Subject: Bench washer for microplates

Hello,

We supply small clinical laboratories that run immunoassays in 96-well plates. Most of them still wash by hand, and unevenly. We need a strip washer: it empties and refills eight wells at a time, and comes with its buffer and waste bottles. It is a middle-priced product, and we expect to sell 1,500 a year.

It takes any plate to ANSI/SLAS 1 to 4; a full one weighs 0.1 kg. Each well gets 300 µl, within 5 %, and no more than 5 µl may stay behind after emptying. One wash of a whole plate should take under a minute. It must also shake the plate, 1 mm at 15 Hz. A filling should last for 15 plates of three washes, with a warning before the buffer runs out or the waste is full. Some customers will want to wash twelve wells at a time later, so please leave that possible.

Washer, bottles and hoses share a bench space 600 mm wide and 500 mm deep. One person carries it: 12 kg at most with empty bottles. It runs on 100 to 240 V through an IEC C14 inlet and must pass IEC 61010-1.

The waste may be infectious. Spray must be contained, and everything must stop when that protection is off. Leaks must show, and must never reach the mains. The bottles go into the autoclave. People lean on things, so the head and the work surface must each take 100 N. Staff wear gloves. They must be able to take out the wash head, and change whatever wears soonest on the buffer side, without tools and without opening the case.

The maker builds small laboratory instruments in batches, by hand at a bench. He can pay for costly dedicated tools for half a dozen pieces at most.

Regards

# The design

**1. What the plate and the bench ask for**
Twelve columns on a 9 mm pitch span 99 mm. Eight wells take 2.4 ml. Fifteen plates of three washes use 15 × 3 × 96 × 0.3 ml = 1.3 l, so a 1 l bottle is too small and I take 2 l. The worst load is a hand: 100 N on the front of the head's arm or on the deck.

**2. The plate moves sideways, the head only up and down**
A head that travels over a still plate would carry its lift and hoses along, and need an opening over 120 mm wide in the hood. With a moving plate the arm's opening is 29.5 mm wide.
The carrier is 161.5 mm long and travels 152 mm: 148 to the last column, and 4 spare. That sweeps 313.5 mm and gives a case 345 wide. Running the plate front to rear would put those 314 mm ahead of 200 mm of drives, over the 500 mm limit. Bottles behind the case would need 385 + 148 = 533 mm, so they stand at its left.

**3. A carrier held from behind the wet deck**
Rails under the plate would need a long slot where spills land. Instead a tongue passes over the deck's rear edge to a slide on two 8 mm rods, 42 mm apart, with three ball bushings. A 1.2 mm kerb on that edge leaves 0.8 mm under the tongue.
A 2 mm pitch belt on a 20-tooth pulley moves 40 mm a turn, or 0.2 mm a full step; the tips have 1.1 mm to the well's wall. Shaking takes (2π × 15)² × 1 mm = 8.9 m/s², on about 0.9 kg with the motor's rotor: 8 N. At half its current, so that it pushes a finger with 25 N at most and not 50, the motor gives 0.1 N·m / 6.4 mm = 16 N.

**4. A lift that takes a leaning hand**
The tips must go from 5 mm above the plate to the floor of a priming trough, so the lift has 41 mm. A stepper turns a Tr8x2 screw, which locks itself in an acetal nut and needs no brake. At 0.05 N·m and 30 % efficiency it lifts 47 N, against about 5 N of moving weight.
With 100 N on the arm, 232 mm ahead of the rods:
- The polymer bushings, 47 mm apart, carry 23.2 N·m / 47 mm / 2 = 247 N each, 3 MPa on 8 × 10 mm; they are rated at 35.
- The arm is weakest where the hoses leave. An L remains, a 24 × 2.5 roof and one 2.8 × 21.5 wall. There 19.3 N·m gives about 65 MPa with skew bending, and 6061-T6 yields near 270.

**5. Tips that find the bottom without force**
To leave little liquid the tips must work close to the floor of the well. The PPSU head lies loose in the arm and can float up 2.5 mm, so touching tips carry less than 1 N plus the pull of the hoses. After 0.6 mm of float a pin clears an optical switch, and the lift's downward steps are blocked. The tips then work 0.3 mm above the bottom.

**6. Buffer: a pump that is also the valve**
A diaphragm pump would need a valve and has more wetted parts. A peristaltic rotor closes its own tube when it stops. Four rollers press the tube's two walls, 3.2 mm together, to 2.5 mm. A turn gives about 0.5 ml, so a full step is 2.5 µl. Torque is estimated at 0.13 N·m mean and 0.31 peak, against 0.25 rated and 0.32 peak: thin, and to be tested.
The pump head stands outside the rear panel, under a lid with two thumb screws.

**7. Waste: pumped into a vented bottle**
An evacuated bottle needs thick walls and a tight cap. A 6 l/min pump for air and liquid pushes the waste into an ordinary bottle with a hydrophobic vent filter. The price is a pump wetted by waste inside the case. If foam blinds the filter, a relief valve opens at 30 mbar. That would let out infectious mist, so a pressure switch at the cap must first stop both pumps; with the suction alone stopped, the wells would overflow. It has to trip between the filter's own back pressure and those 30 mbar, and to stand the autoclave: which one does, and its port and lead, are to be worked out. Whether it beats the valve when the bottle is nearly full is to be tested.

**8. Liquid left, mains right**
A splash wall, sealed at its foot, divides the space behind the bulkhead. Pumps and hoses lie to its left, the 75 W supply and main board to its right. The floor has drains on the wet side and is closed under the mains parts. The deck's basin drains through a sump and a tube to below the floor, where a leak is seen. It may be infectious and must not run over the bench, so a PP tray with a 15 mm rim lies under washer and stand.

**9. Cover and console**
A clear PC cover stands over the head against spray; its right side is open below for the carrier. A magnet in its wall holds a Hall switch; without it a latch stops all drives and the suction pump, independently of the controller. Gloved hands get 25 embossed keys and a 4.3 inch display.

**10. A light frame**
A 10 mm aluminium floor plate would weigh about 3.4 kg; 1.2 mm steel weighs 1.2 kg. The folded chassis gets its stiffness from a 2 mm bulkhead, which carries both axes and is braced by the splash wall.

**Making**
- Deck, hood, cover, trough and clamp: injection moulded, with draft and even walls; PC-ABS for deck and hood, PC for the cover, PP for the trough, acetal for the clamp.
- Chassis, panels, walls, stand plates and flat brackets: laser cut, bent where needed. 1,500 a year pays for no press tools.
- Carrier, arm, slides, rod blocks and lift blocks: milled 6061-T6, with paired bores cut in one set-up.
- Wash head: milled PPSU, its galleries drilled from both ends.
- Rotor, rollers, plugs and idler spacer: turned.
- Tips: cut from 316 tube.
- Tray: 1 mm PP sheet, its rim folded up and welded at the corners.
- Keypad film: embossed PC.
- Bought: three NEMA 17 steppers, suction pump, supply, rods, bushings, belt, display, float switches, bottles and caps.

**Hoses and leads**
Silicone hoses of 4 mm bore leave the arm behind the hood's wall, are clipped to a tray, and hang in loops to gripping grommets in the bulkhead. The loops allow for the lift and for drawing the head out. A union nut holds the waste hose on its elbow at the cap, as at the rear port: only pushed on, it could slip off under the pump's pressure.

**Assembly and service**
1. Fit nuts, earth studs, feet and suction pump to the chassis.
2. Build both axes on the bulkhead at the bench, tension the belt, and lower it in.
3. Add the splash wall with its supply, then deck, trough, carrier and arm.
4. Lower in the rear panel with board and dispense pump.
5. Close the hood, set on the cover, set washer and stand on the tray, and connect the bottles.

In service, one thumb screw frees the head's lock, and the head tips down and comes out forward. The pump tube is laid in from outside and drawn in by turning the rotor.

**Check against the brief**
- Plates to ANSI/SLAS 1 to 4: to be tested at the upper limit; the nest is 128.3 × 86 mm, the largest plate 128.26 × 85.98. Milling and anodising can take more than that 0.02 mm of play, so the nest must be cut larger; by how much is to be worked out.
- Mains: met, 100 to 240 V through a C14 inlet.
- Bench space: met, 600 × 500 mm. The tray fills it; washer, bottles and hoses take about 510 × 450 of it. On a tray of that size 2 l spilled would stand 8.7 mm deep, over the washer's floor, which lies 7 mm above the tray's; on this one, where the stand's base lies in them too, they stand 7.0, just up to that floor. A 2 mm sheet would leave only 6 mm under the washer, so the tray is 1 mm thick. Nothing is left for a bench that is not level; there the floor is closed under the mains parts, and the lowest of them, the supply, lies 15 mm above it.
- Mass: met, 9.4 kg of 12, estimated with stand, empty bottles, a plate and 0.3 kg for the tray.
- Fifteen plates a filling: met, about 1.6 l above the low-buffer warning / 86 ml = 18.
- Low buffer and full waste: met, a float switch in each bottle; the buffer's trips with about 0.4 l left, the waste's by 2 l, below the shoulder.
- Wash under a minute: to be tested. Per strip 0.3 s step, 0.8 s lift, 1 s filling and about 1 s suction make 37 s.
- 300 µl within 5 %, and 5 µl left: to be tested. A film as deep as the tips' 0.3 mm gap would be 36.3 mm² × 0.3 mm = 11 µl. Unless the air stream proves to draw it lower, the gap must come down below 0.14 mm.
- Shaking: met, 8 N of 16.
- Twelve wells later: carrier and trough allow it; the head is not designed. The clamp does not hold a plate that lies crosswise, so the carrier has a seat for a second one at that plate's rear right corner; sold without it, it could not take twelve wells later.
- 100 N on the head: arm and bushings hold; the bulkhead's give and the thrust on the lift motor's bearings are to be tested.
- 100 N on the deck: to be tested, also where the carrier, meant for a hand of 10 N, lies over it. Lands under its front edge and its left rear corner, 0.8 mm above the deck, pass the load on. Without them 100 N on that edge, 187 mm ahead of the rods, would press each rod with 18.7 N·m / 42 mm = 445 N, and a ball bushing bears about 400.
- Stop with the cover off: met. With it on, fingers still fit under its 29 mm arch, where the tips yield; the open carrier can push with up to 25 N, at half its motor's current; at full current it would be 50. The pinch at the arch is to be measured.
- Spray and IEC 61010-1: missed until the two switches named under "To do next" are worked out; all else in them, and leaks, to be tested.
- Autoclave: met for the PP bottles, at 121 °C against a melting point near 160; caps with their floats and the pressure switch to be tested.
- No tools for head and pump tube: met, with thumb screws 12 mm across. Working these and the 10.5 mm keys in gloves is to be tested.
- Dedicated tools: met, five moulds and one embossing tool; the cutting dies are cheap.
- Cost: not costed; to be worked out for 1,500 a year before release.

Other weak spots: neither axis has an encoder, so a lost step shows only at the next homing. The pump's lid has no switch, so the rotor can turn with the lid off and draw in a finger; it needs one that trips the cover's latch. A place for a sealed switch between track and lid is to be worked out, and a way for its lead: the splash wall's grommet has seven lanes, and all are taken.

**To do next**
1. Work out the pressure switch at the waste's cap and the switch at the pump's lid; the model that follows has neither yet.
2. Hold its release for both.

design.py (build123d, millimetres) builds the pieces and their assembly, and ends with product, the parts list, where each made piece names the folder of its shop programs. Its other words: bodies: what moves as one, the first standing still; joins: how the copies of a body hold; joints: a tree, each at 0 in the pose drawn; stops: copies that meet at the end of a range; couples: gears, screws, belts and cables; springs: their two ends; cables: drawn only; order: each copy with the way it comes from, and how far; show: about six seconds of the product at work; carries: the load of its use; yearly: how many are made in a year; spec: the ratings, loads, sizes and flows of such a product; drives: what moves each axis; tools: tool points with their payload. Part 1 of 4:

FILE: design.py
"""Strip washer for 96-well microplates, with its two bottles in their stand."""

import functools
import math
from collections import namedtuple

from build123d import *


UP, DOWN, LEFT, RIGHT, FRONT, REAR = (0, 0, 1), (0, 0, -1), (-1, 0, 0), (1, 0, 0), (0, -1, 0), (0, 1, 0)
ON, UNDER = (Align.CENTER, Align.CENTER, Align.MIN), (Align.CENTER, Align.CENTER, Align.MAX)
PITCH = {3: 0.5, 4: 0.7, 6.35: 0.907}  # 6.35 is 1/4-28 UNF, the thread of laboratory fluid fittings
TAP_DRILL = {3: 2.5, 4: 3.3, 6.35: 5.5}
CLEAR = {3: 3.4, 4: 4.5}
SINK_D = 6.8  # for ISO 10642 M3
WIDE_HOLE = 3.8  # for M3, where bends or a moulding lie between the holes
CLINCH_HOLE = {3: 4.2, 4: 5.4}
LEAD_IN = 0.4

# Case
CASE_W, CASE_D, SKIRT_Z = 345, 385, 6
WALL, DRAFT, CORNER_R, EDGE_R = 3, 1.5, 14, 4
LEAN = math.tan(math.radians(DRAFT))
DECK_Z, DECK_END, SEAM_Y = 89, 190, 228
DECK_CUT_Y, DECK_CUT_Z = 49, 56
BASIN_X, BASIN_Y, BASIN_DEPTH = (-158, 160), (26, 174), 2
BASIN_Z = DECK_Z - BASIN_DEPTH
DECK_BOSSES = [(x, y) for x in (-155, 155) for y in (42, 166)]
DECK_RIB_T, DECK_RIB_Z, DECK_RIB_END_Z = 2.2, 61, 70  # it carries the open rear edge
KERB_H, KERB_HALF = 1.2, 164  # on that edge, under the carrier's tongue
# The basin and the trough's pocket drain into a sump, and from there to the tray under the washer. 210 ml/min stand 1.8 deep in it; the empty trough would float at 5.7.
SUMP_AT, SUMP_W, SUMP_DEPTH, SPOUT_D, SPOUT_BORE, SPOUT_L = (-4, 102), 32, 14, 13, 9, 12
SUMP_Z = BASIN_Z - SUMP_DEPTH
OVERFLOW_D, OVERFLOW_BORE, OVERFLOW_L, OVERFLOW_Z = 16, 12, 64, 4  # its tube ends under the floor
HOOD_Y, HOOD_R, HOOD_REAR_LEAN = 182, 11, 0.12
ROOF, ROOF_R = [(170, 169), (238, 175), (309, 221), (410, 225.5)], (80, 70)
SIDE_ARCH = [(229.5, 143), (300, 163.5), (398, 171.5)]
SLOT_X, SLOT_TOP, ARM_GAP_X, ARM_GAP_TOP = 158, 102.5, (-47, -17.5), 166
HOOD_SCREWS = [(222, 96), (362, 178)]

# Console: x across, s up the slope
CONSOLE_Y, CONSOLE_Z, CONSOLE_ANGLE, CONSOLE_L, CONSOLE_X, CONSOLE_BACK, CONSOLE_BLEND = 187, 181, 28, 135, -4, 36, 2.5
CONSOLE = Plane((0, CONSOLE_Y, CONSOLE_Z), RIGHT, Vector(UP).rotate(Axis.X, CONSOLE_ANGLE))
PAD_AT, PAD_W, PAD_H, PAD_R = (82.5, 67.5), 156, 123, 5
PANE_LAP, PANE_PLAY = 2.2, 0.3  # a clear pane lies in the key board and is bonded all round under the film
FILM, KEY_RISE, KEY_SLOPE, KEY_WALL, KEY_BOARD_T = 0.3, 1, 30, 0.17, 1  # a key stands 0.1 over its switch
SCREEN_AT, SCREEN_W, SCREEN_H = (70, 87.5), 102, 54
DISPLAY_W, DISPLAY_H, DISPLAY_T, GASKET_T, GASKET_FITTED = 108, 67, 5.3, 1, 0.7
DISPLAY_POSTS = [(SCREEN_AT[0] + side * 58, SCREEN_AT[1]) for side in (-1, 1)]
KEY_PLUG = (70, 29)
COLUMN_KEYS = [(13.5 + 12.25 * i, 15.5) for i in range(12)]
FUNCTION_KEYS = [(29 + 19.5 * i, s) for s, count in ((50.5, 3), (37, 2)) for i in range(count)]
OK_KEY = (131.5, 45.5)
ARROW_KEYS = {turn: (OK_KEY[0] + dx, OK_KEY[1] + ds) for turn, dx, ds in ((0, 14, 0), (90, 0, 11.5), (180, -14, 0), (270, 0, -11.5))}
ROUND_KEYS = [(142, 73 + 16.75 * i) for i in range(3)]

# Chassis
SHEET, FLOOR_Z, CHASSIS_Y, BACK_Y, PANEL_TOP = 1.2, 8, 6, 373, 186
FLOOR_TOP, BACK_IN = FLOOR_Z + SHEET, BACK_Y - SHEET
LEDGE_Z, COVER_PLAY = 76, 0.45  # the play at each side takes the powder coat and the mouldings' shrinkage
FEET = [(x, y) for x in (-150, 150) for y in (60, 350)]  # close to the side panels, which carry the load
FRONT_LIP, REAR_LIP = (140, 22), (164, 27)  # half the width, top
DRAINS, DRAIN_D = [(-110, 256), (-45, 335), (2, 305), (2, 352), *[(x, 205) for x in (-110, -32, 46, 124)]], 10  # a leak leaves on the wet side; under the mains parts the floor is closed
SWITCH_AT, SWITCH_CUT, USB_AT, SIDE_VENTS = (320, 89), (22, 30), (357.5, 127), {(352, 143 + 5 * i): 1.4 + 0.3 * i for i in range(5)}
BACK_SCREWS = [(x, z) for x in (-154, 154) for z in (40, 108, 176)] + [(x, 19) for x in (-70, 70)]
USB_CUT, USB_RECESS = (9, 17), 0.3  # the USB type A socket reaches through the side panel, so a stick of any width goes home
EARTH_AT, BOND_AT, PANEL_EARTH_AT, BULK_EARTH_AT = (140, 305), (85, 315), (72, 42), (85, 42)  # the first stud takes the incoming earth alone
BULK_Y, BULK_T, BULK_HALF, BULK_TOP = 240, 2, 162, 173
BULK_BACK = BULK_Y + BULK_T
BULK_FEET = [(x, BULK_Y - 14) for x in (-140, -45, 45, 140)]
SPLASH_X, SPLASH_T, SPLASH_TOP, SPLASH_SCREWS = 20, 2, 172, [(12, z) for z in (40, 100, 160)]  # it also braces the bulkhead
SPLASH_CREST, SPLASH_KNEE = (196, 214), 290  # it rises close under the hood
SEAL_W, SEAL_H, SEAL_BASE, SEAL_SQUEEZE = 6, 15, 2.5, 0.4  # the seal under its foot
DAM_W, DAM_H, DAM_L = 6, 12, 144  # it shuts the floor of the mains bay from that seal to the side panel
SPLASH_GROMMET, LANE_R = (338, 160), 5.5  # above the sockets of the wet side, so that drops run away from it
LEAD_D = 2.5  # of a sensor
WET_LEADS = {"suction pump": 3, "buffer level": LEAD_D, "waste level": LEAD_D, "plate sensor": LEAD_D, "cover sensor": LEAD_D, "lift motor": 3.5, "pump motor": 3.5}  # diameters, in turn round the grommet

# Microplate to ANSI/SLAS 1 to 4
PLATE_L, PLATE_W, PLATE_H, PLATE_R, WELL_PITCH, WELL_D, WELL_DEPTH = 127.76, 85.48, 14.35, 3.18, 9, 6.8, 10.9
PLATE_X, PLATE_Y = 66.5, 98

# Carrier and its axis
CARRIER_X, CARRIER_Y, CARRIER_Z, CARRIER_T, CARRIER_R, CARRIER_EDGE = (-5, 156.5), (17, 180), 91, 10, 22, 3
NEST_L, NEST_W, NEST_DEPTH, NEST_LEAD, NEST_R = 128.3, 86, 2.5, 1, 1.5
RELIEF_D, RELIEF_IN = 5, 1.2  # at the corners, for plates with corner radii from 1.58
NEST_Z = CARRIER_Z + CARRIER_T - NEST_DEPTH
CARRIER_DRAINS = [(41, 173), (92, 173), (146, 166)]
TONGUE_X, CARRIER_TRAVEL = 108.5, 152
ROD_D, ROD_Y, ROD_Z, ROD_GAP, ROD_PLAY = 8, 204, 49, 42, 0.03  # the carrier and the lift have like rods
SLIDE_X, SLIDE_L, SLIDE_W, SLIDE_BOTTOM = 121, 56, 20, 17
BUFFER_T, BLOCK_T, BLOCK_H = 3, 10, 62
BLOCK_X = [SLIDE_X - CARRIER_TRAVEL - SLIDE_L / 2 - BUFFER_T - BLOCK_T / 2, SLIDE_X + SLIDE_L / 2 + BUFFER_T + BLOCK_T / 2]
TONGUE_SCREWS, TONGUE_PINS = (-5, 22), (4, 13)
BELT_Y, BELT_W, BELT_T, BELT_PITCH, PULLEY_TEETH, PULLEY_D = 227, 6, 0.6, 2, 20, 12.2  # 2GT belt
PULLEY_X, BELT_SPAN = 128, 220
IDLER_X = PULLEY_X - BELT_SPAN
LUG_X, LUG_L, LUG_W, LUG_UNDER, BELT_PLATE_T, BELT_SQUEEZE = SLIDE_X - 18, 22, 23, 4.5, 1.5, 0.1
FLAG_X, FLAG_REACH, FLAG_T = SLIDE_X - 21, -15, 1
CLAMP_ANGLE, CLAMP_REACH, CLAMP_NOSE, CLAMP_T, CLAMP_HEEL, CLAMP_PIVOT_D = 55, 25, 6, 6, 3, 5
CLAMP_OPEN, CLAMP_EMPTY, CLAMP_RAMP, CLAMP_LAND = 8, 2.5, 3.2, 1.2  # empty, its nose stands 1.1 inside a nominal plate and still meets the smallest
SPRING_U, SPRING_SEAT, SPRING_D, SPRING_WIRE, SPRING_FITTED, SPRING_FREE, SPRING_Z = 17, 0, 4, 0.55, 11, 14, -2.4

# Head, arm and lift
HEAD_X, LIFT_RANGE, HEAD_FLOAT = -32, (-39, 2), 2.5
ARM_Y, ARM_Z, ARM_W, ARM_H, ARM_ROOF, ARM_EDGE = 28, 133, 24, 24, 2.5, 3
HEAD_W, HEAD_H, HEAD_L, RIB_W, RIB_L, RIB_H = 18, 19, 106, 10, 84, 3
GALLERIES = {"suction": (-1.6, 14), "dispense": (3.7, 5.3)}  # x, z
TIPS = {"suction": (-1.3, 2, 0.5, -17, 17), "dispense": (1.6, 1.1, 0.2, -14, 2)}  # x, diameter, wall, lower end, upper end
# Seven suction tips that draw air at 6 l/min leave 800 Pa in the gallery; the eighth needs 320 Pa to empty its well.
TIP_MITRE = 45  # a suction tip stops on the gallery's roof and opens above the pool on its floor, so nothing drips back
TIP_YS = [WELL_PITCH * (i - 3.5) for i in range(8)]
HEAD_PLATE_T, RIB_PLAY, LOCK_Y, LOCK_TAB = 1.5, 0.25, ARM_Y + 4 - PLATE_Y, 6
REST_T, REST_LEFT, REST_END, REST_SCREWS = 3, -14, 139.5, [(-8.8, 86), (5, 133.5)]
REST_DOWELS, DOWEL_D, DOWEL_L, DOWEL_DEPTH, DOWEL_SLOT = [(-8.8, 78), (-8.8, 133.5)], 3, 8, 5.5, (5.5, 3.15)  # the rear one lies in a slot
# Behind the hood's wall the rest is a tray. It carries the hoses and the sensor's lead out to 20 beyond the reach of the carrier's flag, where their loops begin.
TRAY_X, TRAY_Y, CLIP_W, CLIP_T, CLIP_TAB = -61, 93, 8, 1, 3.8
# The lead's clip is tight. The hoses slide in theirs when the head is drawn out; the bulkhead grips them.
TRAY_CLIPS = {"dispense": (-56, 112, -1, 6.4), "suction": (-56, 122, 1, 6.4), "plate sensor": (-45, 98, 1, LEAD_D)}  # x, y, side of the screw, bore
# A pin in the head leaves the beam of the plate sensor when the head is lifted 0.6. So the tips find the wells' bottoms, or miss them if no plate
# lies there, and the lift stops on whatever they meet, with no more force than the head's weight.
HEAD_PIN, HEAD_PIN_D, HEAD_PIN_L, SENSOR_Y, SENSOR_SCREW_Y = (-5, 4.5), 2, 12, 55, 10
# The pin has 0.6 a side in the slot. The head's play takes 0.2, the sensor's pegs 0.1, the dowels 0.07 and the drill jig 0.1.
SENSOR_PEGS, SENSOR_PEG_D, SENSOR_PEG_L = [(x, 1.6) for x in (-2.7, 2.7)], 2, 2
LIFT_Y, LIFT_Z, LIFT_ROD_X, LIFT_W, LIFT_T, LIFT_H, ARM_SEAT = 265, 105, 21, 62, 22, 55, 2
SLEEVE_D, SLEEVE_L, SLEEVE_FLANGE_D, SLEEVE_FLANGE_T = 10, 10, 15, 1  # plain bushings, 47 apart: 100 N on the arm's end presses each with 3 MPa
BASE_T, TOP_T, LIFT_BOLT_X = 10, 8, 23
BASE_Z, TOP_Z = LIFT_Z - SLEEVE_FLANGE_T + LIFT_RANGE[0] - BASE_T, LIFT_Z + LIFT_H + SLEEVE_FLANGE_T + LIFT_RANGE[1]
ARM_END = LIFT_Y - LIFT_T / 2 + ARM_SEAT
ARM_SCREWS = [(-7.5, 17), (7.5, 17)]
SCREW_D, SCREW_LEAD, SCREW_L = 8, 2, 68  # Tr8x2, which locks itself in acetal
NUT_D, NUT_L, NUT_FLANGE_D, NUT_FLANGE_T, NUT_SCREW_X = 14, 16, 26, 4, 10
LIFT_FLAG_Z, LIFT_FLAG_W, LIFT_FLAG_SCREWS = LIFT_Z + 34, 10, (-7.5, 7.5)
HOME_LEAD = 2.5  # a flag cuts its beam so far ahead of the stop

# NEMA 17 motor face
MOTOR_W, MOTOR_L, MOTOR_PILOT, MOTOR_SHAFT, MOTOR_SHAFT_L, MOTOR_FLAT = 42, 40, 22, 5, 20, 2
MOTOR_HOLES = [(x, y) for x in (-15.5, 15.5) for y in (-15.5, 15.5)]

# Pumps. The dispense pump's head stands outside the rear panel: its tube is changed with the case shut, and a split one drips on the tray under the washer
PUMP_X, PUMP_Z, PUMP_W, PUMP_T, PUMP_FLOOR, PUMP_LID_T, TRACK_R = -118, 62, 58, 20, 4, 2, 20
SPIGOT_D, SPIGOT_H = 27.6, 1
PUMP_SCREWS, LID_SCREWS = ([(x, side * x) for x in (-24.5, 24.5)] for side in (1, -1))
TUBE_D, TUBE_BORE, TUBE_LEG = 6.4, 3.2, 37
TUBE_R, TUBE_Z = TRACK_R - TUBE_D / 2, (PUMP_T + PUMP_FLOOR) / 2
ROTOR_D, ROTOR_L, ROTOR_HUB, ROTOR_GAP = 36, 14, 13, 9  # the cheeks reach past the rollers and keep the flattened tube on them
SCALLOP_D, SCALLOP_R = 12, 18  # in the outer cheek: the tube is laid in through one, and a turn of the rotor draws the rest in
ROLLER_D, ROLLER_PIN, ROLLER_ANGLES, PINCH = 10, 3, (45, 135, 225, 315), 2.5  # the tube's two walls, 3.2 together, are pressed to the pinch
ROLLER_R = TRACK_R - PINCH - ROLLER_D / 2
HOSE_D, BARB_D = 6, 5  # silicone hose of 4 bore
SUCTION_AT, MOUNT_H = (-105, 298), 10
SUCTION_FEET = [(x, y) for x in (-28, 28) for y in (-23, 23)]

# Electrics
SUPPLY_AT, SUPPLY_SIZE, SUPPLY_SCREWS = (298, 74), (97, 99, 30), [(0, -27.5), (0, 27.5)]
BOARD_X, BOARD_Z, BOARD_W, BOARD_H, BOARD_T, STANDOFF_L = 54.5, 58, 107, 110, 1.6, 10
BOARD_HOLES = [(5, 5), (BOARD_W - 19, 5), (5, BOARD_H - 5), (BOARD_W - 19, BOARD_H - 5), (BOARD_W - 19, 52), (5, 52)]
SOCKETS = {"supply": (17, 9), "carrier motor": (75, 8), "lift motor": (55, 8), "pump motor": (35, 8), "suction pump": (8, 36),
           "carrier home": (8, 64), "lift home": (8, 76), "plate sensor": (8, 88), "cover sensor": (26, 82), "buffer level": (17, 103), "waste level": (27, 103),
           "keys": (47, 103), "display": (71, 103)}
INLET_AT, INLET_CUT = (115, 42), (44, 28)
MAINS_D, WIRE_D = 3, 2  # live and neutral, sleeved to double insulation; earth and 24 V
BOOT_WALL, BOOT_LAP, BOOT_ROOM, BOOT_END, BOOT_BEAD = 1, 10, 12, 2, (0.6, 2)
WASTE_PORT, LEVEL_SOCKETS = (-65, 108), {"buffer": (-75, 150), "waste": (-45, 150)}
PANEL_THREAD, PANEL_PITCH, PANEL_NUT_T, SWITCH_EARS = 8, 1, 4, (-9.5, 9.5)
REAR_GROMMET = (PUMP_X + TUBE_R, 160)  # one hose runs from the pump through it to the head, with no joint inside the case
HOSE_GRIPS = {"dispense": (-150, 80), "suction": (-116, 58)}  # in the bulkhead
LEAD_GRIPS = {"plate sensor": (-100, 80), "cover sensor": (-145, 30)}
LEAD_CLIPS, LEAD_CLIP_H = [(y, LEAD_GRIPS["cover sensor"][1]) for y in (90, 180)], 3  # on the left side panel

# Priming trough and aerosol cover
TROUGH_Y, TROUGH_W, TROUGH_L, TROUGH_DEPTH, TROUGH_RIM, TROUGH_WALL, TROUGH_DRAFT = 102, 44, 128, 12, 4, 1.5, 4
TROUGH_FLOOR = BASIN_Z + 1 - TROUGH_DEPTH + TROUGH_WALL  # the suction tips reach it
COVER_X, COVER_Y, COVER_WALL, COVER_LOW, COVER_HIGH, COVER_STEP, COVER_ARCH = (-164, -4), (8, HOOD_Y - 0.5), 2, 126, 170, (-61, -55), 118
COVER_FALL, COVER_TABS, TAB_W, TAB_PLAY = 0.032, (-156, -17), 8, 0.4  # the tabs lie in the deck
COVER_REAR_LEAN, PEG_H, PEG_L, PEG_HOLE = 0.01, 4, 6, 5  # the right wall ends in a peg that rests in the hood
MAGNET_Y, MAGNET_Z, MAGNET_D, MAGNET_L = 33, 93, 4, 3  # in the left wall
COVER_SENSOR_AT, COVER_SENSOR_SCREWS = (-155.5, MAGNET_Y), [(x, -8) for x in (-4, 4)]  # on the ledge under the deck, where the magnet gives 3 mT

# Bottles and stand
STAND_X, STAND_Y, STAND_PITCH, STAND_D, RING_BORE, STAND_T, STAND_Z = -259.5, 206.5, 137, 148, 126, 3, 6
POST_D, POST_L = 6, 103
BOTTLE_YS = [-STAND_PITCH / 2, STAND_PITCH / 2]
BENCH_TRAY_AT, BENCH_TRAY_W, BENCH_TRAY_D, BENCH_TRAY_H, BENCH_TRAY_T = (-79, 225), 600, 500, 15, 1  # under washer and stand: 2 l stand 7.0 deep in it, round the stand's base, and the washer's floor lies 7 above its own
POSTS = [(x, y) for y in BOTTLE_YS for x in (-STAND_PITCH / 2, STAND_PITCH / 2)] + [(0, y) for y in (-STAND_PITCH, 0, STAND_PITCH)]
STAND_FEET = [(x, y) for x in (-42, 42) for y in (-108, 108)]
BOTTLE_D, BOTTLE_H, BOTTLE_WALL, SHOULDER_Z, NECK_D, NECK_PITCH, NECK_L = 124, 245, 2.2, 211, 100, 5, 17  # 100-415 neck
RIDGE_H, RIDGE_FOOT, RIDGE_CREST, RIDGE_PLAY = 1.5, 2.4, 1, 0.2  # its thread, which the closure's overlaps by 1.3
BOTTLE_Z = STAND_Z + STAND_T
CAP_D, CAP_H, CAP_TOP, CAP_RIBS, ELBOW_R, CAP_TURNS, ELBOW_TURNS = 107, 20, 3, 96, 33, (27, 60), (30, 0)
CAP_SEAL_D, CAP_SEAL_BORE, CAP_SEAL_T, CAP_SEAL_FITTED, WASHER_T, WASHER_FITTED = 100.6, 88, 1.5, 1.2, 1.2, 1  # the seals of rim and fittings
VENT_R, VENT_D, VENT_PITCH = 27, 6, 0.75  # filters and relief valve screw into the caps from below, up to their shoulders
VALVE_X, VALVE_PORT = -30, 8  # if foam blinds the waste's filter, 6 l/min leave here at 40 mbar, which is 27 N under the cap
CAP_Z, STEM_Z = BOTTLE_Z + BOTTLE_H + CAP_SEAL_FITTED + CAP_TOP, -CAP_TOP - WASHER_FITTED
STEM_D, STEM_LENGTHS, FLOAT_D, FLOAT_H, DIP_D, DIP_BORE, DIP_L = 10, (240, 105), 36, 19, 7, 4, 212
FLOAT_REST, FLOAT_RISE = 20, 12  # the waste's float trips by 2 l, 50 under the filter


def half_width(z):
    """Half the width of the case at that height."""
    return CASE_W / 2 - (z - SKIRT_Z) * LEAN


def panel_x(z):
    """The outside of a side panel, which leans with the covers."""
    return half_width(z) - WALL - COVER_PLAY


def place(point, way=UP, x=None):
    return Location(Plane(origin=point, x_dir=x, z_dir=way))


def on_panel(side, y, z, out=0):
    """A place on a side panel, with z pointing outward and x along the case."""
    return place((side * panel_x(z), y, z), (side, 0, LEAN), (0, side, 0)) * Pos(0, 0, out)


def span(x0, x1, y0, y1, z0, z1, mode=Mode.ADD):
    with Locations((x0, y0, z0)):
        Box(x1 - x0, y1 - y0, z1 - z0, align=Align.MIN, mode=mode)


def rod(d, z0, z1, mode=Mode.ADD):
    with Locations((0, 0, z0)):
        Cylinder(d / 2, z1 - z0, align=ON, mode=mode)


def outline(plane, points, radius=0):
    """A closed outline with rounded corners: one radius, or one for each corner."""
    radii = radius if isinstance(radius, (list, tuple)) else [radius] * len(points)
    with BuildSketch(plane) as sketch:
        with BuildLine():
            Polyline(*points, close=True)
        make_face()
        for point, r in zip(points, radii):
            if r:
                fillet(sketch.vertices().sort_by_distance((*point, 0))[0], r)
    return sketch.sketch


def rounded(plane, x0, x1, y0, y1, radius=0):
    return outline(plane, [(x0, y0), (x1, y0), (x1, y1), (x0, y1)], radius)


def folded(plane, points, thickness):
    """The section of a sheet whose middle runs through the points, bent with an inside radius of one thickness."""
    with BuildSketch(plane) as sketch:
        with BuildLine():
            FilletPolyline(*points, radius=1.5 * thickness)
        trace(line_width=thickness)
    return sketch.sketch


def turned(points, radius=0):
    """Revolves an outline of (r, z) about Z."""
    revolve(outline(Plane.XZ, points, radius), Axis.Z)


# Like holes in one face. way: out of the face; kind: drill, ream, tap, sunk or mouth (a lead-in alone); through: it breaks out; bore: a counterbore's diameter and depth
Holes = namedtuple("Holes", "points way d depth kind through bore", defaults=("drill", False, None))


def far_mouths(holes):
    """Lead-ins where through holes break out."""
    return Holes([tuple(Vector(p) - Vector(holes.way) * holes.depth) for p in holes.points], tuple(-v for v in holes.way), holes.d, 0, "mouth")


def drill(groups):
    for holes in groups:
        with Locations(*[place(p, holes.way) for p in holes.points]):
            if holes.depth:
                rod(holes.d, -holes.depth, 0, Mode.SUBTRACT)
            if holes.kind == "tap" and not holes.through:
                rod(TAP_DRILL[holes.d], -holes.depth - 3 * PITCH[holes.d], 0, Mode.SUBTRACT)
            if holes.kind in ("ream", "mouth"):
                Cone(holes.d / 2, holes.d / 2 + LEAD_IN, LEAD_IN, align=UNDER, mode=Mode.SUBTRACT)
            if holes.kind == "sunk":
                Cone(holes.d / 2, SINK_D / 2, (SINK_D - holes.d) / 2, align=UNDER, mode=Mode.SUBTRACT)
            if holes.bore:
                rod(holes.bore[0], -holes.bore[1], 0, Mode.SUBTRACT)


# ---------------------------------------------------------------- covers

def case_prism(front, z0, z1, inset, radius):
    """The plan of the case from its front back, drawn up with draft; inset gives the inside of the wall."""
    x = half_width(z0) - inset
    with BuildPart() as prism:
        extrude(rounded(Plane.XY.offset(z0), -x, x, front + inset, CASE_D + 30), z1 - z0, dir=UP, taper=DRAFT)
        split(bisect_by=Plane((0, CASE_D, SIDE_ARCH[-1][1]), RIGHT, (0, -1, -HOOD_REAR_LEAN)).offset(inset))
        for end, r in ((slice(0, 2), radius), (slice(-2, None), 6)):
            fillet(prism.edges().filter_by(lambda e: e.bounding_box().size.Z > 0.9 * (z1 - z0)).sort_by(Axis.Y)[end], r - inset)
    return prism.part


def tub(x0, x1, y0, y1, top, depth, radius, slope, floor_r=0):
    """A block that narrows downward: a hollow, a rib or a tab."""
    with BuildPart() as hollow:
        extrude(rounded(Plane(origin=(0, 0, top), x_dir=RIGHT, z_dir=DOWN), x0, x1, -y1, -y0, radius), depth, taper=slope)
        if floor_r:
            fillet(hollow.edges().group_by(Axis.Z)[0], floor_r)
    return hollow.part


def trough_body(grow, top, depth):
    """The outside of the trough under its rim, grown all round."""
    w, l = TROUGH_W / 2 - TROUGH_RIM + TROUGH_WALL + grow, TROUGH_L / 2 - TROUGH_RIM + TROUGH_WALL + grow
    return tub(-w, w, -l, l, top, depth, 6 + grow, TROUGH_DRAFT, 3 + grow)


def spout_bore():
    with Locations((*SUMP_AT, SUMP_Z)):
        Cone(SPOUT_BORE / 2 - 0.15, SPOUT_BORE / 2 + 0.15, WALL + SPOUT_L, align=UNDER, mode=Mode.SUBTRACT)


@functools.cache
def deck_body(inset=0):
    """The outside of the deck, over the whole case, as a solid; or with inset the room under it."""
    with BuildPart() as body:
        add(case_prism(0, SKIRT_Z, DECK_Z - inset, inset, CORNER_R))
        fillet(body.edges().group_by(Axis.Z)[-1], EDGE_R + 1 - inset)
        if not inset:  # the seat of the hood
            add(case_prism(HOOD_Y - 10 * LEAN, DECK_Z - 10, DECK_Z, 0, HOOD_R))
        grow = inset * (math.sqrt(2) - 1)
        add(tub(BASIN_X[0] - grow, BASIN_X[1] + grow, BASIN_Y[0] - grow, BASIN_Y[1] + grow, DECK_Z - inset, BASIN_DEPTH, 12 + grow, 45), mode=Mode.SUBTRACT)
        with Locations((HEAD_X, TROUGH_Y)):
            add(trough_body(0.4 + inset, BASIN_Z, TROUGH_DEPTH + inset), mode=Mode.SUBTRACT)
        with Locations(SUMP_AT):
            half = SUMP_W / 2 + inset
            add(tub(-half, half, -half, half, BASIN_Z, SUMP_DEPTH + inset, 5 + inset, TROUGH_DRAFT, 1.5 + inset), mode=Mode.SUBTRACT)
        if not inset:
            spout_bore()
            extrude(rounded(Plane.XY.offset(DECK_Z), -KERB_HALF, KERB_HALF, DECK_END - 0.5 - DECK_RIB_T, DECK_END - 0.5, 1), KERB_H, dir=UP, taper=10)
    return body.part


def cover_tab(x, grow=0):
    """A tab under the aerosol cover's front wall; grown, its slot in the deck."""
    return tub(x - TAB_W / 2 - grow, x + TAB_W / 2 + grow, COVER_Y[0] - grow, COVER_Y[0] + COVER_WALL + grow, DECK_Z, WALL + 1, 0, 1.5)


def deck_rib():
    """Deep in the middle; its ends clear the side panels."""
    top, rear, w = DECK_Z - WALL + 0.5, DECK_END - 1, CASE_W / 2
    with BuildPart() as rib:
        add(tub(-w, w, rear - DECK_RIB_T, rear, top, top - DECK_RIB_Z, 0, 0.5))
        belly = [(-w, top), (-w, DECK_RIB_END_Z + 2), (-w / 2, DECK_RIB_Z), (w / 2, DECK_RIB_Z), (w, DECK_RIB_END_Z + 2), (w, top)]
        extrude(outline(Plane.XZ, belly), CASE_D, dir=REAR, mode=Mode.INTERSECT)
        add(case_prism(0, SKIRT_Z, DECK_Z, WALL / 2, CORNER_R), mode=Mode.INTERSECT)
    return rib.part


def make_deck():
    with BuildPart() as deck:
        add(deck_body())
        add(deck_body(WALL), mode=Mode.SUBTRACT)
        reveal = [(DECK_CUT_Y - 1, 0), (DECK_CUT_Y + 1, DECK_CUT_Z), (SEAM_Y - 1.5, DECK_CUT_Z), (SEAM_Y - 1, DECK_Z + 1), (2 * CASE_D, DECK_Z + 1), (2 * CASE_D, 0)]
        extrude(outline(Plane.YZ, reveal, (0, 12, 12, 0, 0, 0)), CASE_W, both=True, mode=Mode.SUBTRACT)
        low, high = LEDGE_Z, DECK_Z + 1
        well = [(WALL - half_width(low), low), (half_width(low) - WALL, low), (half_width(high) - WALL - 0.02, high), (WALL + 0.02 - half_width(high), high)]
        extrude(outline(Plane.XZ.offset(-DECK_END), well), CASE_D, dir=REAR, mode=Mode.SUBTRACT)
        with Locations(*[(x, y, LEDGE_Z) for x, y in DECK_BOSSES]):
            Cone(3.2, 3.45, DECK_Z - WALL - LEDGE_Z + 0.5, align=ON)
            Cone(1.2, 1.1, 9.3, align=ON, mode=Mode.SUBTRACT)
        for x in COVER_TABS:
            add(cover_tab(x, TAB_PLAY), mode=Mode.SUBTRACT)
        add(deck_rib())
        with Locations((*SUMP_AT, SUMP_Z - WALL)):
            Cone(SPOUT_D / 2 - 0.2, SPOUT_D / 2 + 0.1, SPOUT_L, align=UNDER)
        spout_bore()
    return deck.part


def make_overflow_tube():
    with BuildPart() as tube:
        rod(OVERFLOW_D, 0, OVERFLOW_L)
        rod(OVERFLOW_BORE, 0, OVERFLOW_L, Mode.SUBTRACT)
    return tube.part


@functools.cache
def hood_body(inset=0):
    """The outside of the hood as a solid, or with inset the room under it."""
    plan = case_prism(HOOD_Y, DECK_Z, 260, inset, HOOD_R)
    is_top = lambda e: e.bounding_box().min.Z > 150
    with BuildPart() as low:
        side = outline(Plane.YZ, [(ROOF[0][0], 0), *ROOF, (ROOF[-1][0], 0)], (0, 0, *ROOF_R, 0, 0))
        extrude(offset(side, -inset, mode=Mode.PRIVATE) if inset else side, CASE_W, both=True)
        add(plan, mode=Mode.INTERSECT)
        fillet(low.edges().filter_by(is_top).filter_by(lambda e: e.bounding_box().size.X < 300 or not HOOD_Y + 20 < e.center().Y < CASE_D - 20), EDGE_R - inset)
    with BuildPart() as console:
        slope = CONSOLE.offset(-inset)
        peak = CONSOLE.from_local_coords((0, CONSOLE_L, 0))
        back = Plane(peak, RIGHT, Vector(UP).rotate(Axis.X, -CONSOLE_BACK)).offset(-inset)
        add(plan)
        for face in (slope, back, Plane((CONSOLE_X + inset, 0, CONSOLE_Z), REAR, (-1, 0, 2 * LEAN))):
            split(bisect_by=face, keep=Keep.BOTTOM)
        fillet(console.edges().filter_by(lambda e: is_top(e) or e.center().X < 10 and e.center().Z > 100), EDGE_R - 0.5 - inset)
    with BuildPart() as body:
        add([low.part, console.part])
        if not inset:
            fillet(body.edges().sort_by_distance((CONSOLE_X, *ROOF[1]))[0], CONSOLE_BLEND)
    return body.part


def along_pull(sketch, depth, mode=Mode.SUBTRACT):
    """Cuts an outline that lies in the console straight down by depth, measured square to the console."""
    extrude(sketch, depth / CONSOLE.z_dir.Z, dir=DOWN, mode=mode)


def pad_outline(gap):
    (x, s), w, h = PAD_AT, PAD_W / 2 + gap, PAD_H / 2 + gap
    return rounded(CONSOLE, x - w, x + w, s - h, s + h + 0.8, PAD_R)


def pad_recess():
    along_pull(pad_outline(0.3), FILM + KEY_BOARD_T)


HOOD_HOLES = [Holes([(side * half_width(z), y, z) for y, z in HOOD_SCREWS], (side, 0, LEAN), WIDE_HOLE, WALL + 0.5, through=True) for side in (-1, 1)]
PEG_X = COVER_X[1] - (COVER_ARCH + COVER_FALL * HOOD_Y - DECK_Z) * 2 * LEAN - COVER_WALL / 2
HOOD_HOLES += [Holes([(PEG_X, HOOD_Y, COVER_ARCH + math.sqrt(PEG_HOLE ** 2 - COVER_WALL ** 2) / 2)], FRONT, PEG_HOLE, WALL + 1.5, through=True)]


def make_hood(drilled=True):
    with BuildPart() as hood:
        add(hood_body())
        add(hood_body(WALL), mode=Mode.SUBTRACT)
        with BuildSketch(Plane.YZ) as arch:
            with BuildLine():
                ThreePointArc(*SIDE_ARCH)
                Polyline(SIDE_ARCH[0], (SEAM_Y - 1, DECK_Z - 1), (SIDE_ARCH[-1][0], DECK_Z - 1), SIDE_ARCH[-1])
            make_face()
            fillet(arch.vertices().sort_by_distance((*SIDE_ARCH[0], 0))[0], 8)
        extrude(amount=CASE_W, both=True, mode=Mode.SUBTRACT)
        (x0, x1), foot = ARM_GAP_X, DECK_Z - 1
        opening = [(x0 - 1, foot), (x0, ARM_GAP_TOP), (x1, ARM_GAP_TOP), (x1 + 1, SLOT_TOP), (SLOT_X, SLOT_TOP), (SLOT_X + 0.4, foot)]
        extrude(outline(Plane.XZ.offset(-HOOD_Y + 1), opening, (0, 4, 4, 6, 3, 0)), 12, dir=REAR, mode=Mode.SUBTRACT)
        along_pull(pad_outline(1.5), WALL + 1, Mode.ADD)
        pad_recess()
        x, s = SCREEN_AT
        along_pull(rounded(CONSOLE, x - 62, x + 62, s - DISPLAY_H / 2, s + DISPLAY_H / 2 + 3, 2), WALL + 1.5)
        along_pull(rounded(CONSOLE, KEY_PLUG[0] - 15, KEY_PLUG[0] + 15, KEY_PLUG[1] - 6, KEY_PLUG[1] + 8, 2), WALL + 1.5)
        if drilled:
            drill(HOOD_HOLES)
    return hood.part


def key_tops(z, shrink):
    """The outlines of the 25 keys, measured from near the left end of the console's lower edge."""
    with BuildSketch(Plane.XY.offset(z)) as keys:
        for places, (w, h) in ((COLUMN_KEYS, (10.5, 10.5)), (FUNCTION_KEYS, (17, 10.5)), ([OK_KEY], (14, 10))):
            with Locations(*places):
                RectangleRounded(w - 2 * shrink, h - 2 * shrink, 2.2 - shrink)
        with Locations(*ROUND_KEYS):
            Circle(6.5 - shrink)
        for turn, at in ARROW_KEYS.items():
            with Locations(at):
                RegularPolygon(9 - 2 * shrink, 3, rotation=turn)
        fillet(keys.vertices().filter_by(lambda v: any(abs(math.dist((v.X, v.Y), at) - 9 + 2 * shrink) < 1e-4 for at in ARROW_KEYS.values())), 1.8 - shrink)
    return keys.sketch


def keypad_blank(grow=0):
    with BuildSketch() as blank:
        with Locations(PAD_AT):
            RectangleRounded(PAD_W, PAD_H, PAD_R)
        with Locations(SCREEN_AT):
            RectangleRounded(SCREEN_W + 2 * grow, SCREEN_H + 2 * grow, 1.6, mode=Mode.SUBTRACT)
    return blank.sketch


def make_keypad():
    with BuildPart() as film:
        extrude(keypad_blank(), FILM)
        extrude(key_tops(FILM, 0), KEY_RISE, taper=KEY_SLOPE)
        extrude(key_tops(0, KEY_WALL), KEY_RISE, taper=KEY_SLOPE, mode=Mode.SUBTRACT)
    return film.part


@functools.cache
def cover_body(inset=0):
    """The outside of the aerosol cover as a solid, or with inset the room under it."""
    (x0, x1), (y0, y1), foot = COVER_X, COVER_Y, DECK_Z - 10
    section = [(x0 - 10 * LEAN, foot), (x0 + (COVER_LOW - DECK_Z) * LEAN, COVER_LOW), (COVER_STEP[0], COVER_LOW), (COVER_STEP[1], COVER_HIGH),
               (x1 - (COVER_HIGH - DECK_Z) * 2 * LEAN, COVER_HIGH), (x1 + 20 * LEAN, foot)]
    with BuildPart() as body:
        face = outline(Plane.XZ, section, (0, 11, 9, 10, 10, 0))
        extrude(offset(face, -inset, mode=Mode.PRIVATE) if inset else face, y1 + PEG_L + 5, dir=Vector(0, 1, -COVER_FALL).normalized())
        split(bisect_by=Plane((0, y0 + inset, DECK_Z), RIGHT, (0, 1, -LEAN)))
        fillet(body.faces().sort_by(Axis.Y)[0].edges().filter_by(lambda e: e.center().Z > DECK_Z), 3.5 - inset)
        split(bisect_by=Plane.XY.offset(DECK_Z - inset))
        if not inset:
            with BuildPart(mode=Mode.PRIVATE) as ahead:
                span(x0 - 5, x1 + 5, 0, y1 + 5, DECK_Z, COVER_HIGH + 5)
                split(bisect_by=Plane((0, y1, DECK_Z), RIGHT, (0, -1, -COVER_REAR_LEAN)))
                extrude(rounded(Plane.XY.offset(DECK_Z), x1 - 9, x1 + 3, y1 - 3, y1 + PEG_L), COVER_ARCH + PEG_H - DECK_Z, dir=UP, taper=1)
            add(ahead.part, mode=Mode.INTERSECT)
    return body.part


MAGNET_HOLE = [Holes([(COVER_X[0] + (MAGNET_Z - DECK_Z) * LEAN, MAGNET_Y, MAGNET_Z)], (-1, 0, LEAN), MAGNET_D + 0.1, COVER_WALL + 0.5, through=True)]


def make_cover(drilled=True):
    with BuildPart() as cover:
        add(cover_body())
        add(cover_body(COVER_WALL), mode=Mode.SUBTRACT)
        gate = [(COVER_Y[0] + 6, DECK_Z - 1), (COVER_Y[0] + 7.5, COVER_ARCH), (COVER_Y[1] + 2 * PEG_L, COVER_ARCH), (COVER_Y[1] + 2 * PEG_L, DECK_Z - 1)]
        extrude(outline(Plane.YZ.offset(COVER_X[1] - 7), gate, (0, 4, 0, 0)), 9, dir=RIGHT, mode=Mode.SUBTRACT)
        for x, top, half in zip(COVER_TABS, (COVER_LOW, COVER_HIGH), (0.9, 1.25)):
            with BuildPart(mode=Mode.PRIVATE) as rib:  # it stiffens the front wall over each tab
                add(tub(x - half, x + half, COVER_Y[0] - 2, COVER_Y[0] + 6.5, top, top - DECK_Z, 0, 0.5))
                add(cover_body(COVER_WALL / 2), mode=Mode.INTERSECT)
            add([rib.part, cover_tab(x)])
        if drilled:
            drill(MAGNET_HOLE)
    return cover.part


def make_trough():
    with BuildPart() as trough:
        extrude(rounded(Plane.XY, -TROUGH_W / 2, TROUGH_W / 2, -TROUGH_L / 2, TROUGH_L / 2, 4), TROUGH_WALL, dir=UP, taper=2)
        add(trough_body(0, 0, TROUGH_DEPTH - 1))
        add(trough_body(-TROUGH_WALL, TROUGH_WALL, TROUGH_DEPTH - 1), mode=Mode.SUBTRACT)
    return trough.part


# ---------------------------------------------------------------- bottles and stand

POST_HOLES = Holes([(x, y, STAND_T) for x, y in POSTS], UP, CLEAR[3], STAND_T, "sunk", True)


def stand_plate(holed):
    with BuildPart() as plate:
        with BuildSketch() as plan:
            with Locations(*[(0, y) for y in BOTTLE_YS]):
                Circle(STAND_D / 2)
            fillet(plan.vertices().filter_by(lambda v: abs(v.Y) < 1), 12)
            if holed:
                with Locations(*[(0, y) for y in BOTTLE_YS]):
                    Circle(RING_BORE / 2, mode=Mode.SUBTRACT)
        extrude(amount=STAND_T)
        drill([POST_HOLES])
    return plate.part


def make_stand_base():
    return stand_plate(False)


def make_stand_ring():
    return stand_plate(True)


def make_bench_tray():
    w, d = BENCH_TRAY_W / 2, BENCH_TRAY_D / 2
    with BuildPart() as tray:
        span(-w, w, -d, d, 0, BENCH_TRAY_H)
        span(BENCH_TRAY_T - w, w - BENCH_TRAY_T, BENCH_TRAY_T - d, d - BENCH_TRAY_T, BENCH_TRAY_T, BENCH_TRAY_H, Mode.SUBTRACT)
    return tray.part


POST_THREAD, POST_CHAMFER = 7, 0.3


def make_post():
    with BuildPart() as post:
        rod(POST_D, 0, POST_L)
        chamfer(post.edges().filter_by(GeomType.CIRCLE), POST_CHAMFER)
        drill([Holes([(0, 0, 0)], DOWN, 3, POST_THREAD, "tap"), Holes([(0, 0, POST_L)], UP, 3, POST_THREAD, "tap")])
    return post.part


def bottle_section(top=BOTTLE_H):
    """The outside of the bottle, cut through its axis."""
    r, neck, bead = BOTTLE_D / 2, NECK_D / 2 - RIDGE_H, BOTTLE_H - NECK_L - 4
    half = [(r, 0), (r, SHOULDER_Z - 3), (neck, SHOULDER_Z + 5), (neck, bead - 3.5), (neck + 5, bead), (neck, bead + 3.5), (neck, top)]
    radii = [17, 16, 3, 1, 2.2, 1, 0]
    return outline(Plane.XZ, half + [(-x, z) for x, z in reversed(half)], radii + radii[::-1])


def ridge(foot, crest, z, half_turns):
    """A right-handed thread that rises from z, from the radius of its foot to that of its crest."""
    root = foot - math.copysign(0.4, crest - foot)
    section = [(root, -RIDGE_FOOT / 2), (foot, -RIDGE_FOOT / 2), (crest, -RIDGE_CREST / 2), (crest, RIDGE_CREST / 2), (foot, RIDGE_FOOT / 2), (root, RIDGE_FOOT / 2)]
    half = sweep(outline(Plane.XZ, section), Edge.make_helix(NECK_PITCH, NECK_PITCH / 2, foot), is_frenet=True, mode=Mode.PRIVATE)
    for i in range(half_turns):
        add(Pos(0, 0, z + i * NECK_PITCH / 2) * Rot(0, 0, 90 + 180 * i) * half)


THREAD_Z = -10.5  # where the neck's thread starts, under the rim


def wide_mouth_bottle():
    with BuildPart() as bottle:
        revolve(split(bottle_section(), Plane.YZ, mode=Mode.PRIVATE), Axis.Z)
        ridge(NECK_D / 2 - RIDGE_H, NECK_D / 2, BOTTLE_H + THREAD_Z, 3)
        inside = offset(bottle_section(BOTTLE_H + 5), -BOTTLE_WALL, mode=Mode.PRIVATE)
        revolve(split(inside, Plane.YZ, mode=Mode.PRIVATE), Axis.Z, mode=Mode.SUBTRACT)
    return bottle.part


CAP_PORTS = [Holes([(0, 0, 0), (ELBOW_R, 0, 0)], UP, PANEL_THREAD + 0.2, CAP_TOP), Holes([(0, VENT_R, 0)], UP, VENT_D, CAP_TOP)]
WASTE_PORTS = [*CAP_PORTS, Holes([(VALVE_X, 0, 0)], UP, VALVE_PORT, CAP_TOP)]


def closure(ports):
    bore = NECK_D / 2 + RIDGE_PLAY
    flanks = RIDGE_FOOT - (RIDGE_FOOT - RIDGE_CREST) / 2 * (RIDGE_H + RIDGE_PLAY) / RIDGE_H + 0.1  # drawn tight, its thread lies so far under the neck's
    with BuildPart() as cap:
        turned([(0, 0), (CAP_D / 2 - 0.4, 0), (CAP_D / 2, -CAP_H), (0, -CAP_H)], (0, 2, 0, 0))
        with Locations((0, 0, -CAP_H)), PolarLocations(CAP_D / 2 - 0.3, CAP_RIBS):
            Cone(1.25, 0.85, CAP_H - 2.5, align=ON)
        rod(2 * bore, -CAP_H, -CAP_TOP, Mode.SUBTRACT)
        ridge(bore, bore - RIDGE_H, THREAD_Z - CAP_TOP - CAP_SEAL_FITTED - flanks, 3)
        drill(ports)
    return cap.part


def make_cap_seal():
    with BuildPart() as seal:
        rod(CAP_SEAL_D, 0, CAP_SEAL_T)
        rod(CAP_SEAL_BORE, 0, CAP_SEAL_T, Mode.SUBTRACT)
    return seal.part


def make_dip_tube():
    with BuildPart() as tube:
        rod(DIP_D, 0, DIP_L)
        rod(DIP_BORE, 0, DIP_L, Mode.SUBTRACT)
    return tube.part


# ---------------------------------------------------------------- carrier

PLATE_CORNER = Vector(PLATE_X + PLATE_L / 2 - PLATE_R, PLATE_Y - PLATE_W / 2 + PLATE_R)
CLAMP = Pos(PLATE_CORNER.X, PLATE_CORNER.Y, NEST_Z) * Rot(0, 0, CLAMP_ANGLE) * Pos(-CLAMP_REACH, -PLATE_R - CLAMP_NOSE)
CLAMP_STEM, CLAMP_LIFT, CLAMP_PEG, CLAMP_PEG_T, CLAMP_WALL = 4.6, 0.1, 6.5, 2.5, 1.8
CARRIER_AT = Pos(PLATE_X, PLATE_Y, CARRIER_Z)  # the carrier's origin lies under the middle of the plate
CLAMP_ON_CARRIER = CARRIER_AT.inverse() * CLAMP
CLAMP_SEATS = [Rot(0, 0, turn) * Pos(0, 0, -CLAMP_ON_CARRIER.position.Z) * CLAMP_ON_CARRIER for turn in (0, 90)]  # the second stays empty until a plate lies crosswise


def clamp_outline():
    with BuildSketch() as crescent:
        with BuildLine():
            Polyline((27, -8.5), (29, CLAMP_NOSE), (-9, CLAMP_NOSE))
            ThreePointArc((-9, CLAMP_NOSE), (8, -9.5), (27, -8.5))
        make_face()
        fillet(crescent.vertices(), 2)
    return crescent.sketch


def clamp_body(inset=0):
    """The outside of the clamp as a solid, or with inset the room under it."""
    ramp = Plane((0, CLAMP_NOSE, CLAMP_LIFT + CLAMP_LAND), RIGHT, (0, CLAMP_T - CLAMP_LAND, CLAMP_RAMP))  # a plate that is pressed down on it turns the clamp aside
    back = Plane((0, 0, CLAMP_LIFT + CLAMP_HEEL), REAR, (CLAMP_HEEL - CLAMP_T, 0, CLAMP_REACH - 4))  # the top falls toward the pivot
    with BuildPart() as body:
        with BuildSketch(Plane.XY.offset(CLAMP_LIFT)):
            add(offset(clamp_outline(), -inset, mode=Mode.PRIVATE) if inset else clamp_outline())
        extrude(amount=CLAMP_T - inset, taper=1)
        for face in (ramp, back):
            split(bisect_by=face.offset(-inset), keep=Keep.BOTTOM)
    return body.part


def make_clamp():
    with BuildPart() as hollow:
        add(clamp_body(CLAMP_WALL))
        split(bisect_by=Plane((CLAMP_PIVOT_D, 0, 0), REAR, (1, 0, -LEAN)))
    with BuildPart() as clamp:
        add(clamp_body())
        add(hollow.part, mode=Mode.SUBTRACT)
        with Locations((0, 0, CLAMP_LIFT)):
            Cone(CLAMP_PIVOT_D / 2 - 0.15, CLAMP_PIVOT_D / 2 - 0.1, CLAMP_STEM + CLAMP_LIFT, align=UNDER)
        with Locations((0, 0, -CLAMP_STEM)):
            Cone(0.92, 0.84, 6.8, align=ON, mode=Mode.SUBTRACT)
        add(tub(SPRING_U - CLAMP_PEG / 2, SPRING_U + CLAMP_PEG / 2, SPRING_SEAT, SPRING_SEAT + CLAMP_PEG_T, CLAMP_T - CLAMP_WALL, 8.4, 0, 0.5))
    return clamp.part


def make_clamp_spring():
    with BuildPart() as spring:
        rod(SPRING_D, 0, SPRING_FITTED)
        rod(SPRING_D - 2 * SPRING_WIRE, 0, SPRING_FITTED, Mode.SUBTRACT)
    return spring.part


def carrier_plan():
    (x0, x1), (y0, y1), end = CARRIER_X, CARRIER_Y, ROD_Y + SLIDE_W / 2
    corners = [(x0, y0), (x1, y0), (x1, end), (TONGUE_X, end), (TONGUE_X, y1), (x0, y1)]
    return outline(Plane.XY, [(x - PLATE_X, y - PLATE_Y) for x, y in corners], (CARRIER_R, CARRIER_R, 4, 4, 7, 10))


NESTS = [(-PLATE_L / 2, NEST_L - PLATE_L / 2, PLATE_W / 2 - NEST_W, PLATE_W / 2), (-PLATE_W / 2, NEST_W - PLATE_W / 2, -PLATE_L / 2, NEST_L - PLATE_L / 2)]


def nest_plan():
    """The pocket for an ANSI/SLAS plate, whose datum is its rear left corner; the same crosswise, for a 12-channel head, with its datum front left; and room for a clamp's swing at each."""
    with BuildSketch() as nest:
        for x0, x1, y0, y1 in NESTS:
            add(rounded(Plane.XY, x0, x1, y0, y1))
            with Locations(*[(x, y) for x in (x0 + RELIEF_IN, x1 - RELIEF_IN) for y in (y0 + RELIEF_IN, y1 - RELIEF_IN)]):
                Circle(RELIEF_D / 2)
        with Locations(*CLAMP_SEATS):
            for turn in (-CLAMP_OPEN, CLAMP_EMPTY):
                add(offset(clamp_outline(), 0.7, mode=Mode.PRIVATE), rotation=turn)
            with Locations((CLAMP_REACH + 2, 3)):
                RectangleRounded(24, 18, 4)
    return nest.sketch

def spring_channel():
    """The bed of the spring, and the chamber whose shoulder and far wall stop the clamp's peg, open and empty."""
    shoulder = Vector(SPRING_U + CLAMP_PEG / 2, SPRING_SEAT).rotate(Axis.Z, -CLAMP_OPEN).Y
    wall = Vector(SPRING_U + CLAMP_PEG / 2, SPRING_SEAT + CLAMP_PEG_T).rotate(Axis.Z, CLAMP_EMPTY).Y
    with BuildSketch() as channel:
        with Locations(*CLAMP_SEATS):
            add(rounded(Plane.XY, SPRING_U - 2.3, SPRING_U + 2.3, SPRING_SEAT - SPRING_FITTED, SPRING_SEAT, 1.55))
            add(rounded(Plane.XY, SPRING_U - 5.5, SPRING_U + 5.5, shoulder, wall, 1.55))
    return channel.sketch


CARRIER_WINDOW, CARRIER_POCKET_DEPTH, CARRIER_POCKET_R, SPRING_CHANNEL_DEPTH = (-56, 56, -35, 35), 5.5, 7, 4.6
CARRIER_POCKETS = [(-63, 36, -73, -47), (-63, -14, 47, 68), (-8, 38, 47, 68), (69, 84, -22, 44)]
CARRIER_PADS, CARRIER_PAD_T = [(-49, 67, -80, -74), (-60, -30, 76.5, 81)], 1.2  # lands that meet the deck's rim when a hand leans on the carrier
CARRIER_TOP_HOLES = [Holes([(x - PLATE_X, y - PLATE_Y, CARRIER_T) for x, y in CARRIER_DRAINS], UP, 4, CARRIER_T, through=True),
                     Holes([(SLIDE_X + x - PLATE_X, ROD_Y - PLATE_Y, CARRIER_T) for x in TONGUE_SCREWS], UP, CLEAR[4], CARRIER_T, through=True, bore=(8, 4.5)),
                     Holes([(SLIDE_X + x - PLATE_X, ROD_Y - PLATE_Y, CARRIER_T) for x in TONGUE_PINS], UP, 3.03, CARRIER_T, "ream", True)]
CARRIER_UNDER_HOLES = [Holes([(seat.position.X, seat.position.Y, 0) for seat in CLAMP_SEATS], DOWN, CLAMP_PIVOT_D, CARRIER_T - NEST_DEPTH, through=True, bore=(9, CARRIER_T - NEST_DEPTH - CLAMP_STEM + 0.2)),
                       far_mouths(CARRIER_TOP_HOLES[2])]


def make_carrier():
    with BuildPart() as carrier:
        extrude(carrier_plan(), CARRIER_T, dir=UP)
        fillet(carrier.edges().group_by(Axis.Z)[-1], CARRIER_EDGE)
        extrude(Pos(0, 0, CARRIER_T) * nest_plan(), NEST_DEPTH, dir=DOWN, mode=Mode.SUBTRACT)
        for x0, x1, y0, y1 in NESTS:
            add(tub(x0 - NEST_LEAD, x1 + NEST_LEAD, y0 - NEST_LEAD, y1 + NEST_LEAD, CARRIER_T, NEST_LEAD + 0.2, NEST_R + NEST_LEAD, 45), mode=Mode.SUBTRACT)
        extrude(Pos(0, 0, CARRIER_T) * spring_channel(), NEST_DEPTH + SPRING_CHANNEL_DEPTH, dir=DOWN, mode=Mode.SUBTRACT)
        extrude(rounded(Plane.XY, *CARRIER_WINDOW, CARRIER_POCKET_R), CARRIER_T, dir=UP, mode=Mode.SUBTRACT)
        for pocket in CARRIER_POCKETS:
            extrude(rounded(Plane.XY, *pocket, CARRIER_POCKET_R), CARRIER_POCKET_DEPTH, dir=UP, mode=Mode.SUBTRACT)
        for pad in CARRIER_PADS:
            extrude(rounded(Plane.XY, *pad, 2), CARRIER_PAD_T, dir=DOWN)
        drill(CARRIER_TOP_HOLES + CARRIER_UNDER_HOLES)
    return carrier.part


BUSH_D, BUSH_L = 15, 24  # LM8UU
BUSH_SEAT = BUSH_D + 0.03  # for retaining compound, which sets with the bushings in line on their rods
ROD_ZS = (-ROD_GAP / 2, ROD_GAP / 2)
SLIDE_TOP = CARRIER_Z - ROD_Z
LUG_SCREWS, FLAG_SCREWS, BELT_SCREWS = (-6, 6), (-5, 5), (-6, 6)
BUSH_GAP, BUSH_SHOULDER_D = 6, 11  # the bushings go in from the right, up to a shoulder; a distance ring lies between the upper two
SLIDE_BORES = [Holes([(SLIDE_L / 2, 0, z)], RIGHT, BUSH_SHOULDER_D, SLIDE_L, through=True, bore=(BUSH_SEAT, depth)) for z, depth in zip(ROD_ZS, ((SLIDE_L + BUSH_L) / 2, 2 * BUSH_L + BUSH_GAP))]
SLIDE_MOUTHS = [Holes([(SLIDE_L / 2, 0, z) for z in ROD_ZS], RIGHT, BUSH_SEAT, 0, "mouth")]
SLIDE_TOP_HOLES = [Holes([(x, 0, SLIDE_TOP) for x in TONGUE_SCREWS], UP, 4, 7.5, "tap"), Holes([(x, 0, SLIDE_TOP) for x in TONGUE_PINS], UP, 2.98, 6, "ream"),
                   Holes([(FLAG_X - SLIDE_X, y, SLIDE_TOP) for y in FLAG_SCREWS], UP, 3, 6.5, "tap")]
SLIDE_FRONT_HOLES = [Holes([(LUG_X - SLIDE_X + x, -SLIDE_W / 2, 0.8) for x in LUG_SCREWS], FRONT, CLEAR[3], SLIDE_W, through=True, bore=(6.5, 6))]


def make_carrier_slide():
    with BuildPart() as slide:
        span(-SLIDE_L / 2, SLIDE_L / 2, -SLIDE_W / 2, SLIDE_W / 2, SLIDE_BOTTOM - ROD_Z, SLIDE_TOP)
        drill(SLIDE_BORES + SLIDE_MOUTHS + SLIDE_TOP_HOLES + SLIDE_FRONT_HOLES)
    return slide.part


BLOCK_BACK, BLOCK_NOTCH = BULK_Y - ROD_Y, (14, 11)
BLOCK_BORES = [Holes([(BLOCK_T / 2, 0, z) for z in ROD_ZS], RIGHT, ROD_D, BLOCK_T, "ream", True)]
BLOCK_MOUTHS = [far_mouths(BLOCK_BORES[0])]
BLOCK_FRONT_HOLES = [Holes([(0, -SLIDE_W / 2, z) for z in ROD_ZS], FRONT, 4, SLIDE_W / 2 - ROD_D / 2 + 1, "tap", True)]
BLOCK_REAR_HOLES = [Holes([(0, BLOCK_BACK, z) for z in ROD_ZS], REAR, 4, 9.5, "tap")]


def block_plan():
    """The belt passes through the notch."""
    (y, z), h = BLOCK_NOTCH, BLOCK_H / 2
    corners = [(-SLIDE_W / 2, -h), (BLOCK_BACK, -h), (BLOCK_BACK, -z), (y, -z), (y, z), (BLOCK_BACK, z), (BLOCK_BACK, h), (-SLIDE_W / 2, h)]
    return outline(Plane.YZ, corners, (0, 0, 0, 7, 7, 0, 0, 0))


def make_rod_block():
    with BuildPart() as block:
        extrude(block_plan(), BLOCK_T / 2, both=True)
        drill(BLOCK_BORES + BLOCK_MOUTHS + BLOCK_FRONT_HOLES + BLOCK_REAR_HOLES)
    return block.part


LUG_FRONT = ROD_Y + SLIDE_W / 2 - BELT_Y
LUG_TOP = PULLEY_D / 2 + BELT_T - BELT_SQUEEZE
TOOTH_GAPS, GAP_W, GAP_L, GAP_DEPTH, GAP_R = 10, 1.2, BELT_W + 0.6, 0.8, 0.5  # five teeth of each end of the 2GT belt lie in them
LUG_TOP_HOLES = [Holes([(0, y, LUG_TOP) for y in BELT_SCREWS], UP, 3, LUG_TOP + LUG_UNDER, "tap", True)]
LUG_FRONT_HOLES = [Holes([(x, LUG_FRONT, 0.8) for x in LUG_SCREWS], FRONT, 3, 7.5, "tap")]


def belt_channel():
    return rounded(Plane.XY.offset(LUG_TOP), -LUG_L / 2 - 5, LUG_L / 2 + 5, -BELT_W / 2 - 0.4, BELT_W / 2 + 0.4)


def make_belt_lug():
    with BuildPart() as lug:
        span(-LUG_L / 2, LUG_L / 2, LUG_FRONT, LUG_FRONT + LUG_W, -LUG_UNDER, LUG_TOP)
        extrude(belt_channel(), BELT_T - BELT_SQUEEZE, dir=DOWN, mode=Mode.SUBTRACT)
        with BuildSketch(Plane.XY.offset(PULLEY_D / 2)), GridLocations(BELT_PITCH, 1, TOOTH_GAPS, 1):
            RectangleRounded(GAP_W, GAP_L, GAP_R)
        extrude(amount=-GAP_DEPTH, mode=Mode.SUBTRACT)
        drill(LUG_TOP_HOLES + LUG_FRONT_HOLES)
    return lug.part


def flat_piece(x0, x1, y0, y1, thickness, holes, radius=1.5):
    with BuildPart() as piece:
        extrude(rounded(Plane.XY, x0, x1, y0, y1, radius), thickness, dir=UP)
        drill([Holes([(x, y, thickness) for x, y in holes], UP, CLEAR[3], thickness)])
    return piece.part


def make_belt_plate():
    return flat_piece(-LUG_L / 2, LUG_L / 2, -10, 10, BELT_PLATE_T, [(0, y) for y in BELT_SCREWS])


def make_carrier_flag():
    x, y, tip = FLAG_REACH + HOME_LEAD, SLIDE_W / 2, BULK_Y - ROD_Y - 5
    with BuildPart() as flag:
        extrude(outline(Plane.XY, [(5, -y), (5, y), (x, y), (x, tip), (x - 8, tip), (x - 8, 0), (-5, -y)], 1.5), FLAG_T, dir=UP)
        drill([Holes([(0, y, FLAG_T) for y in FLAG_SCREWS], UP, CLEAR[3], FLAG_T)])
    return flag.part
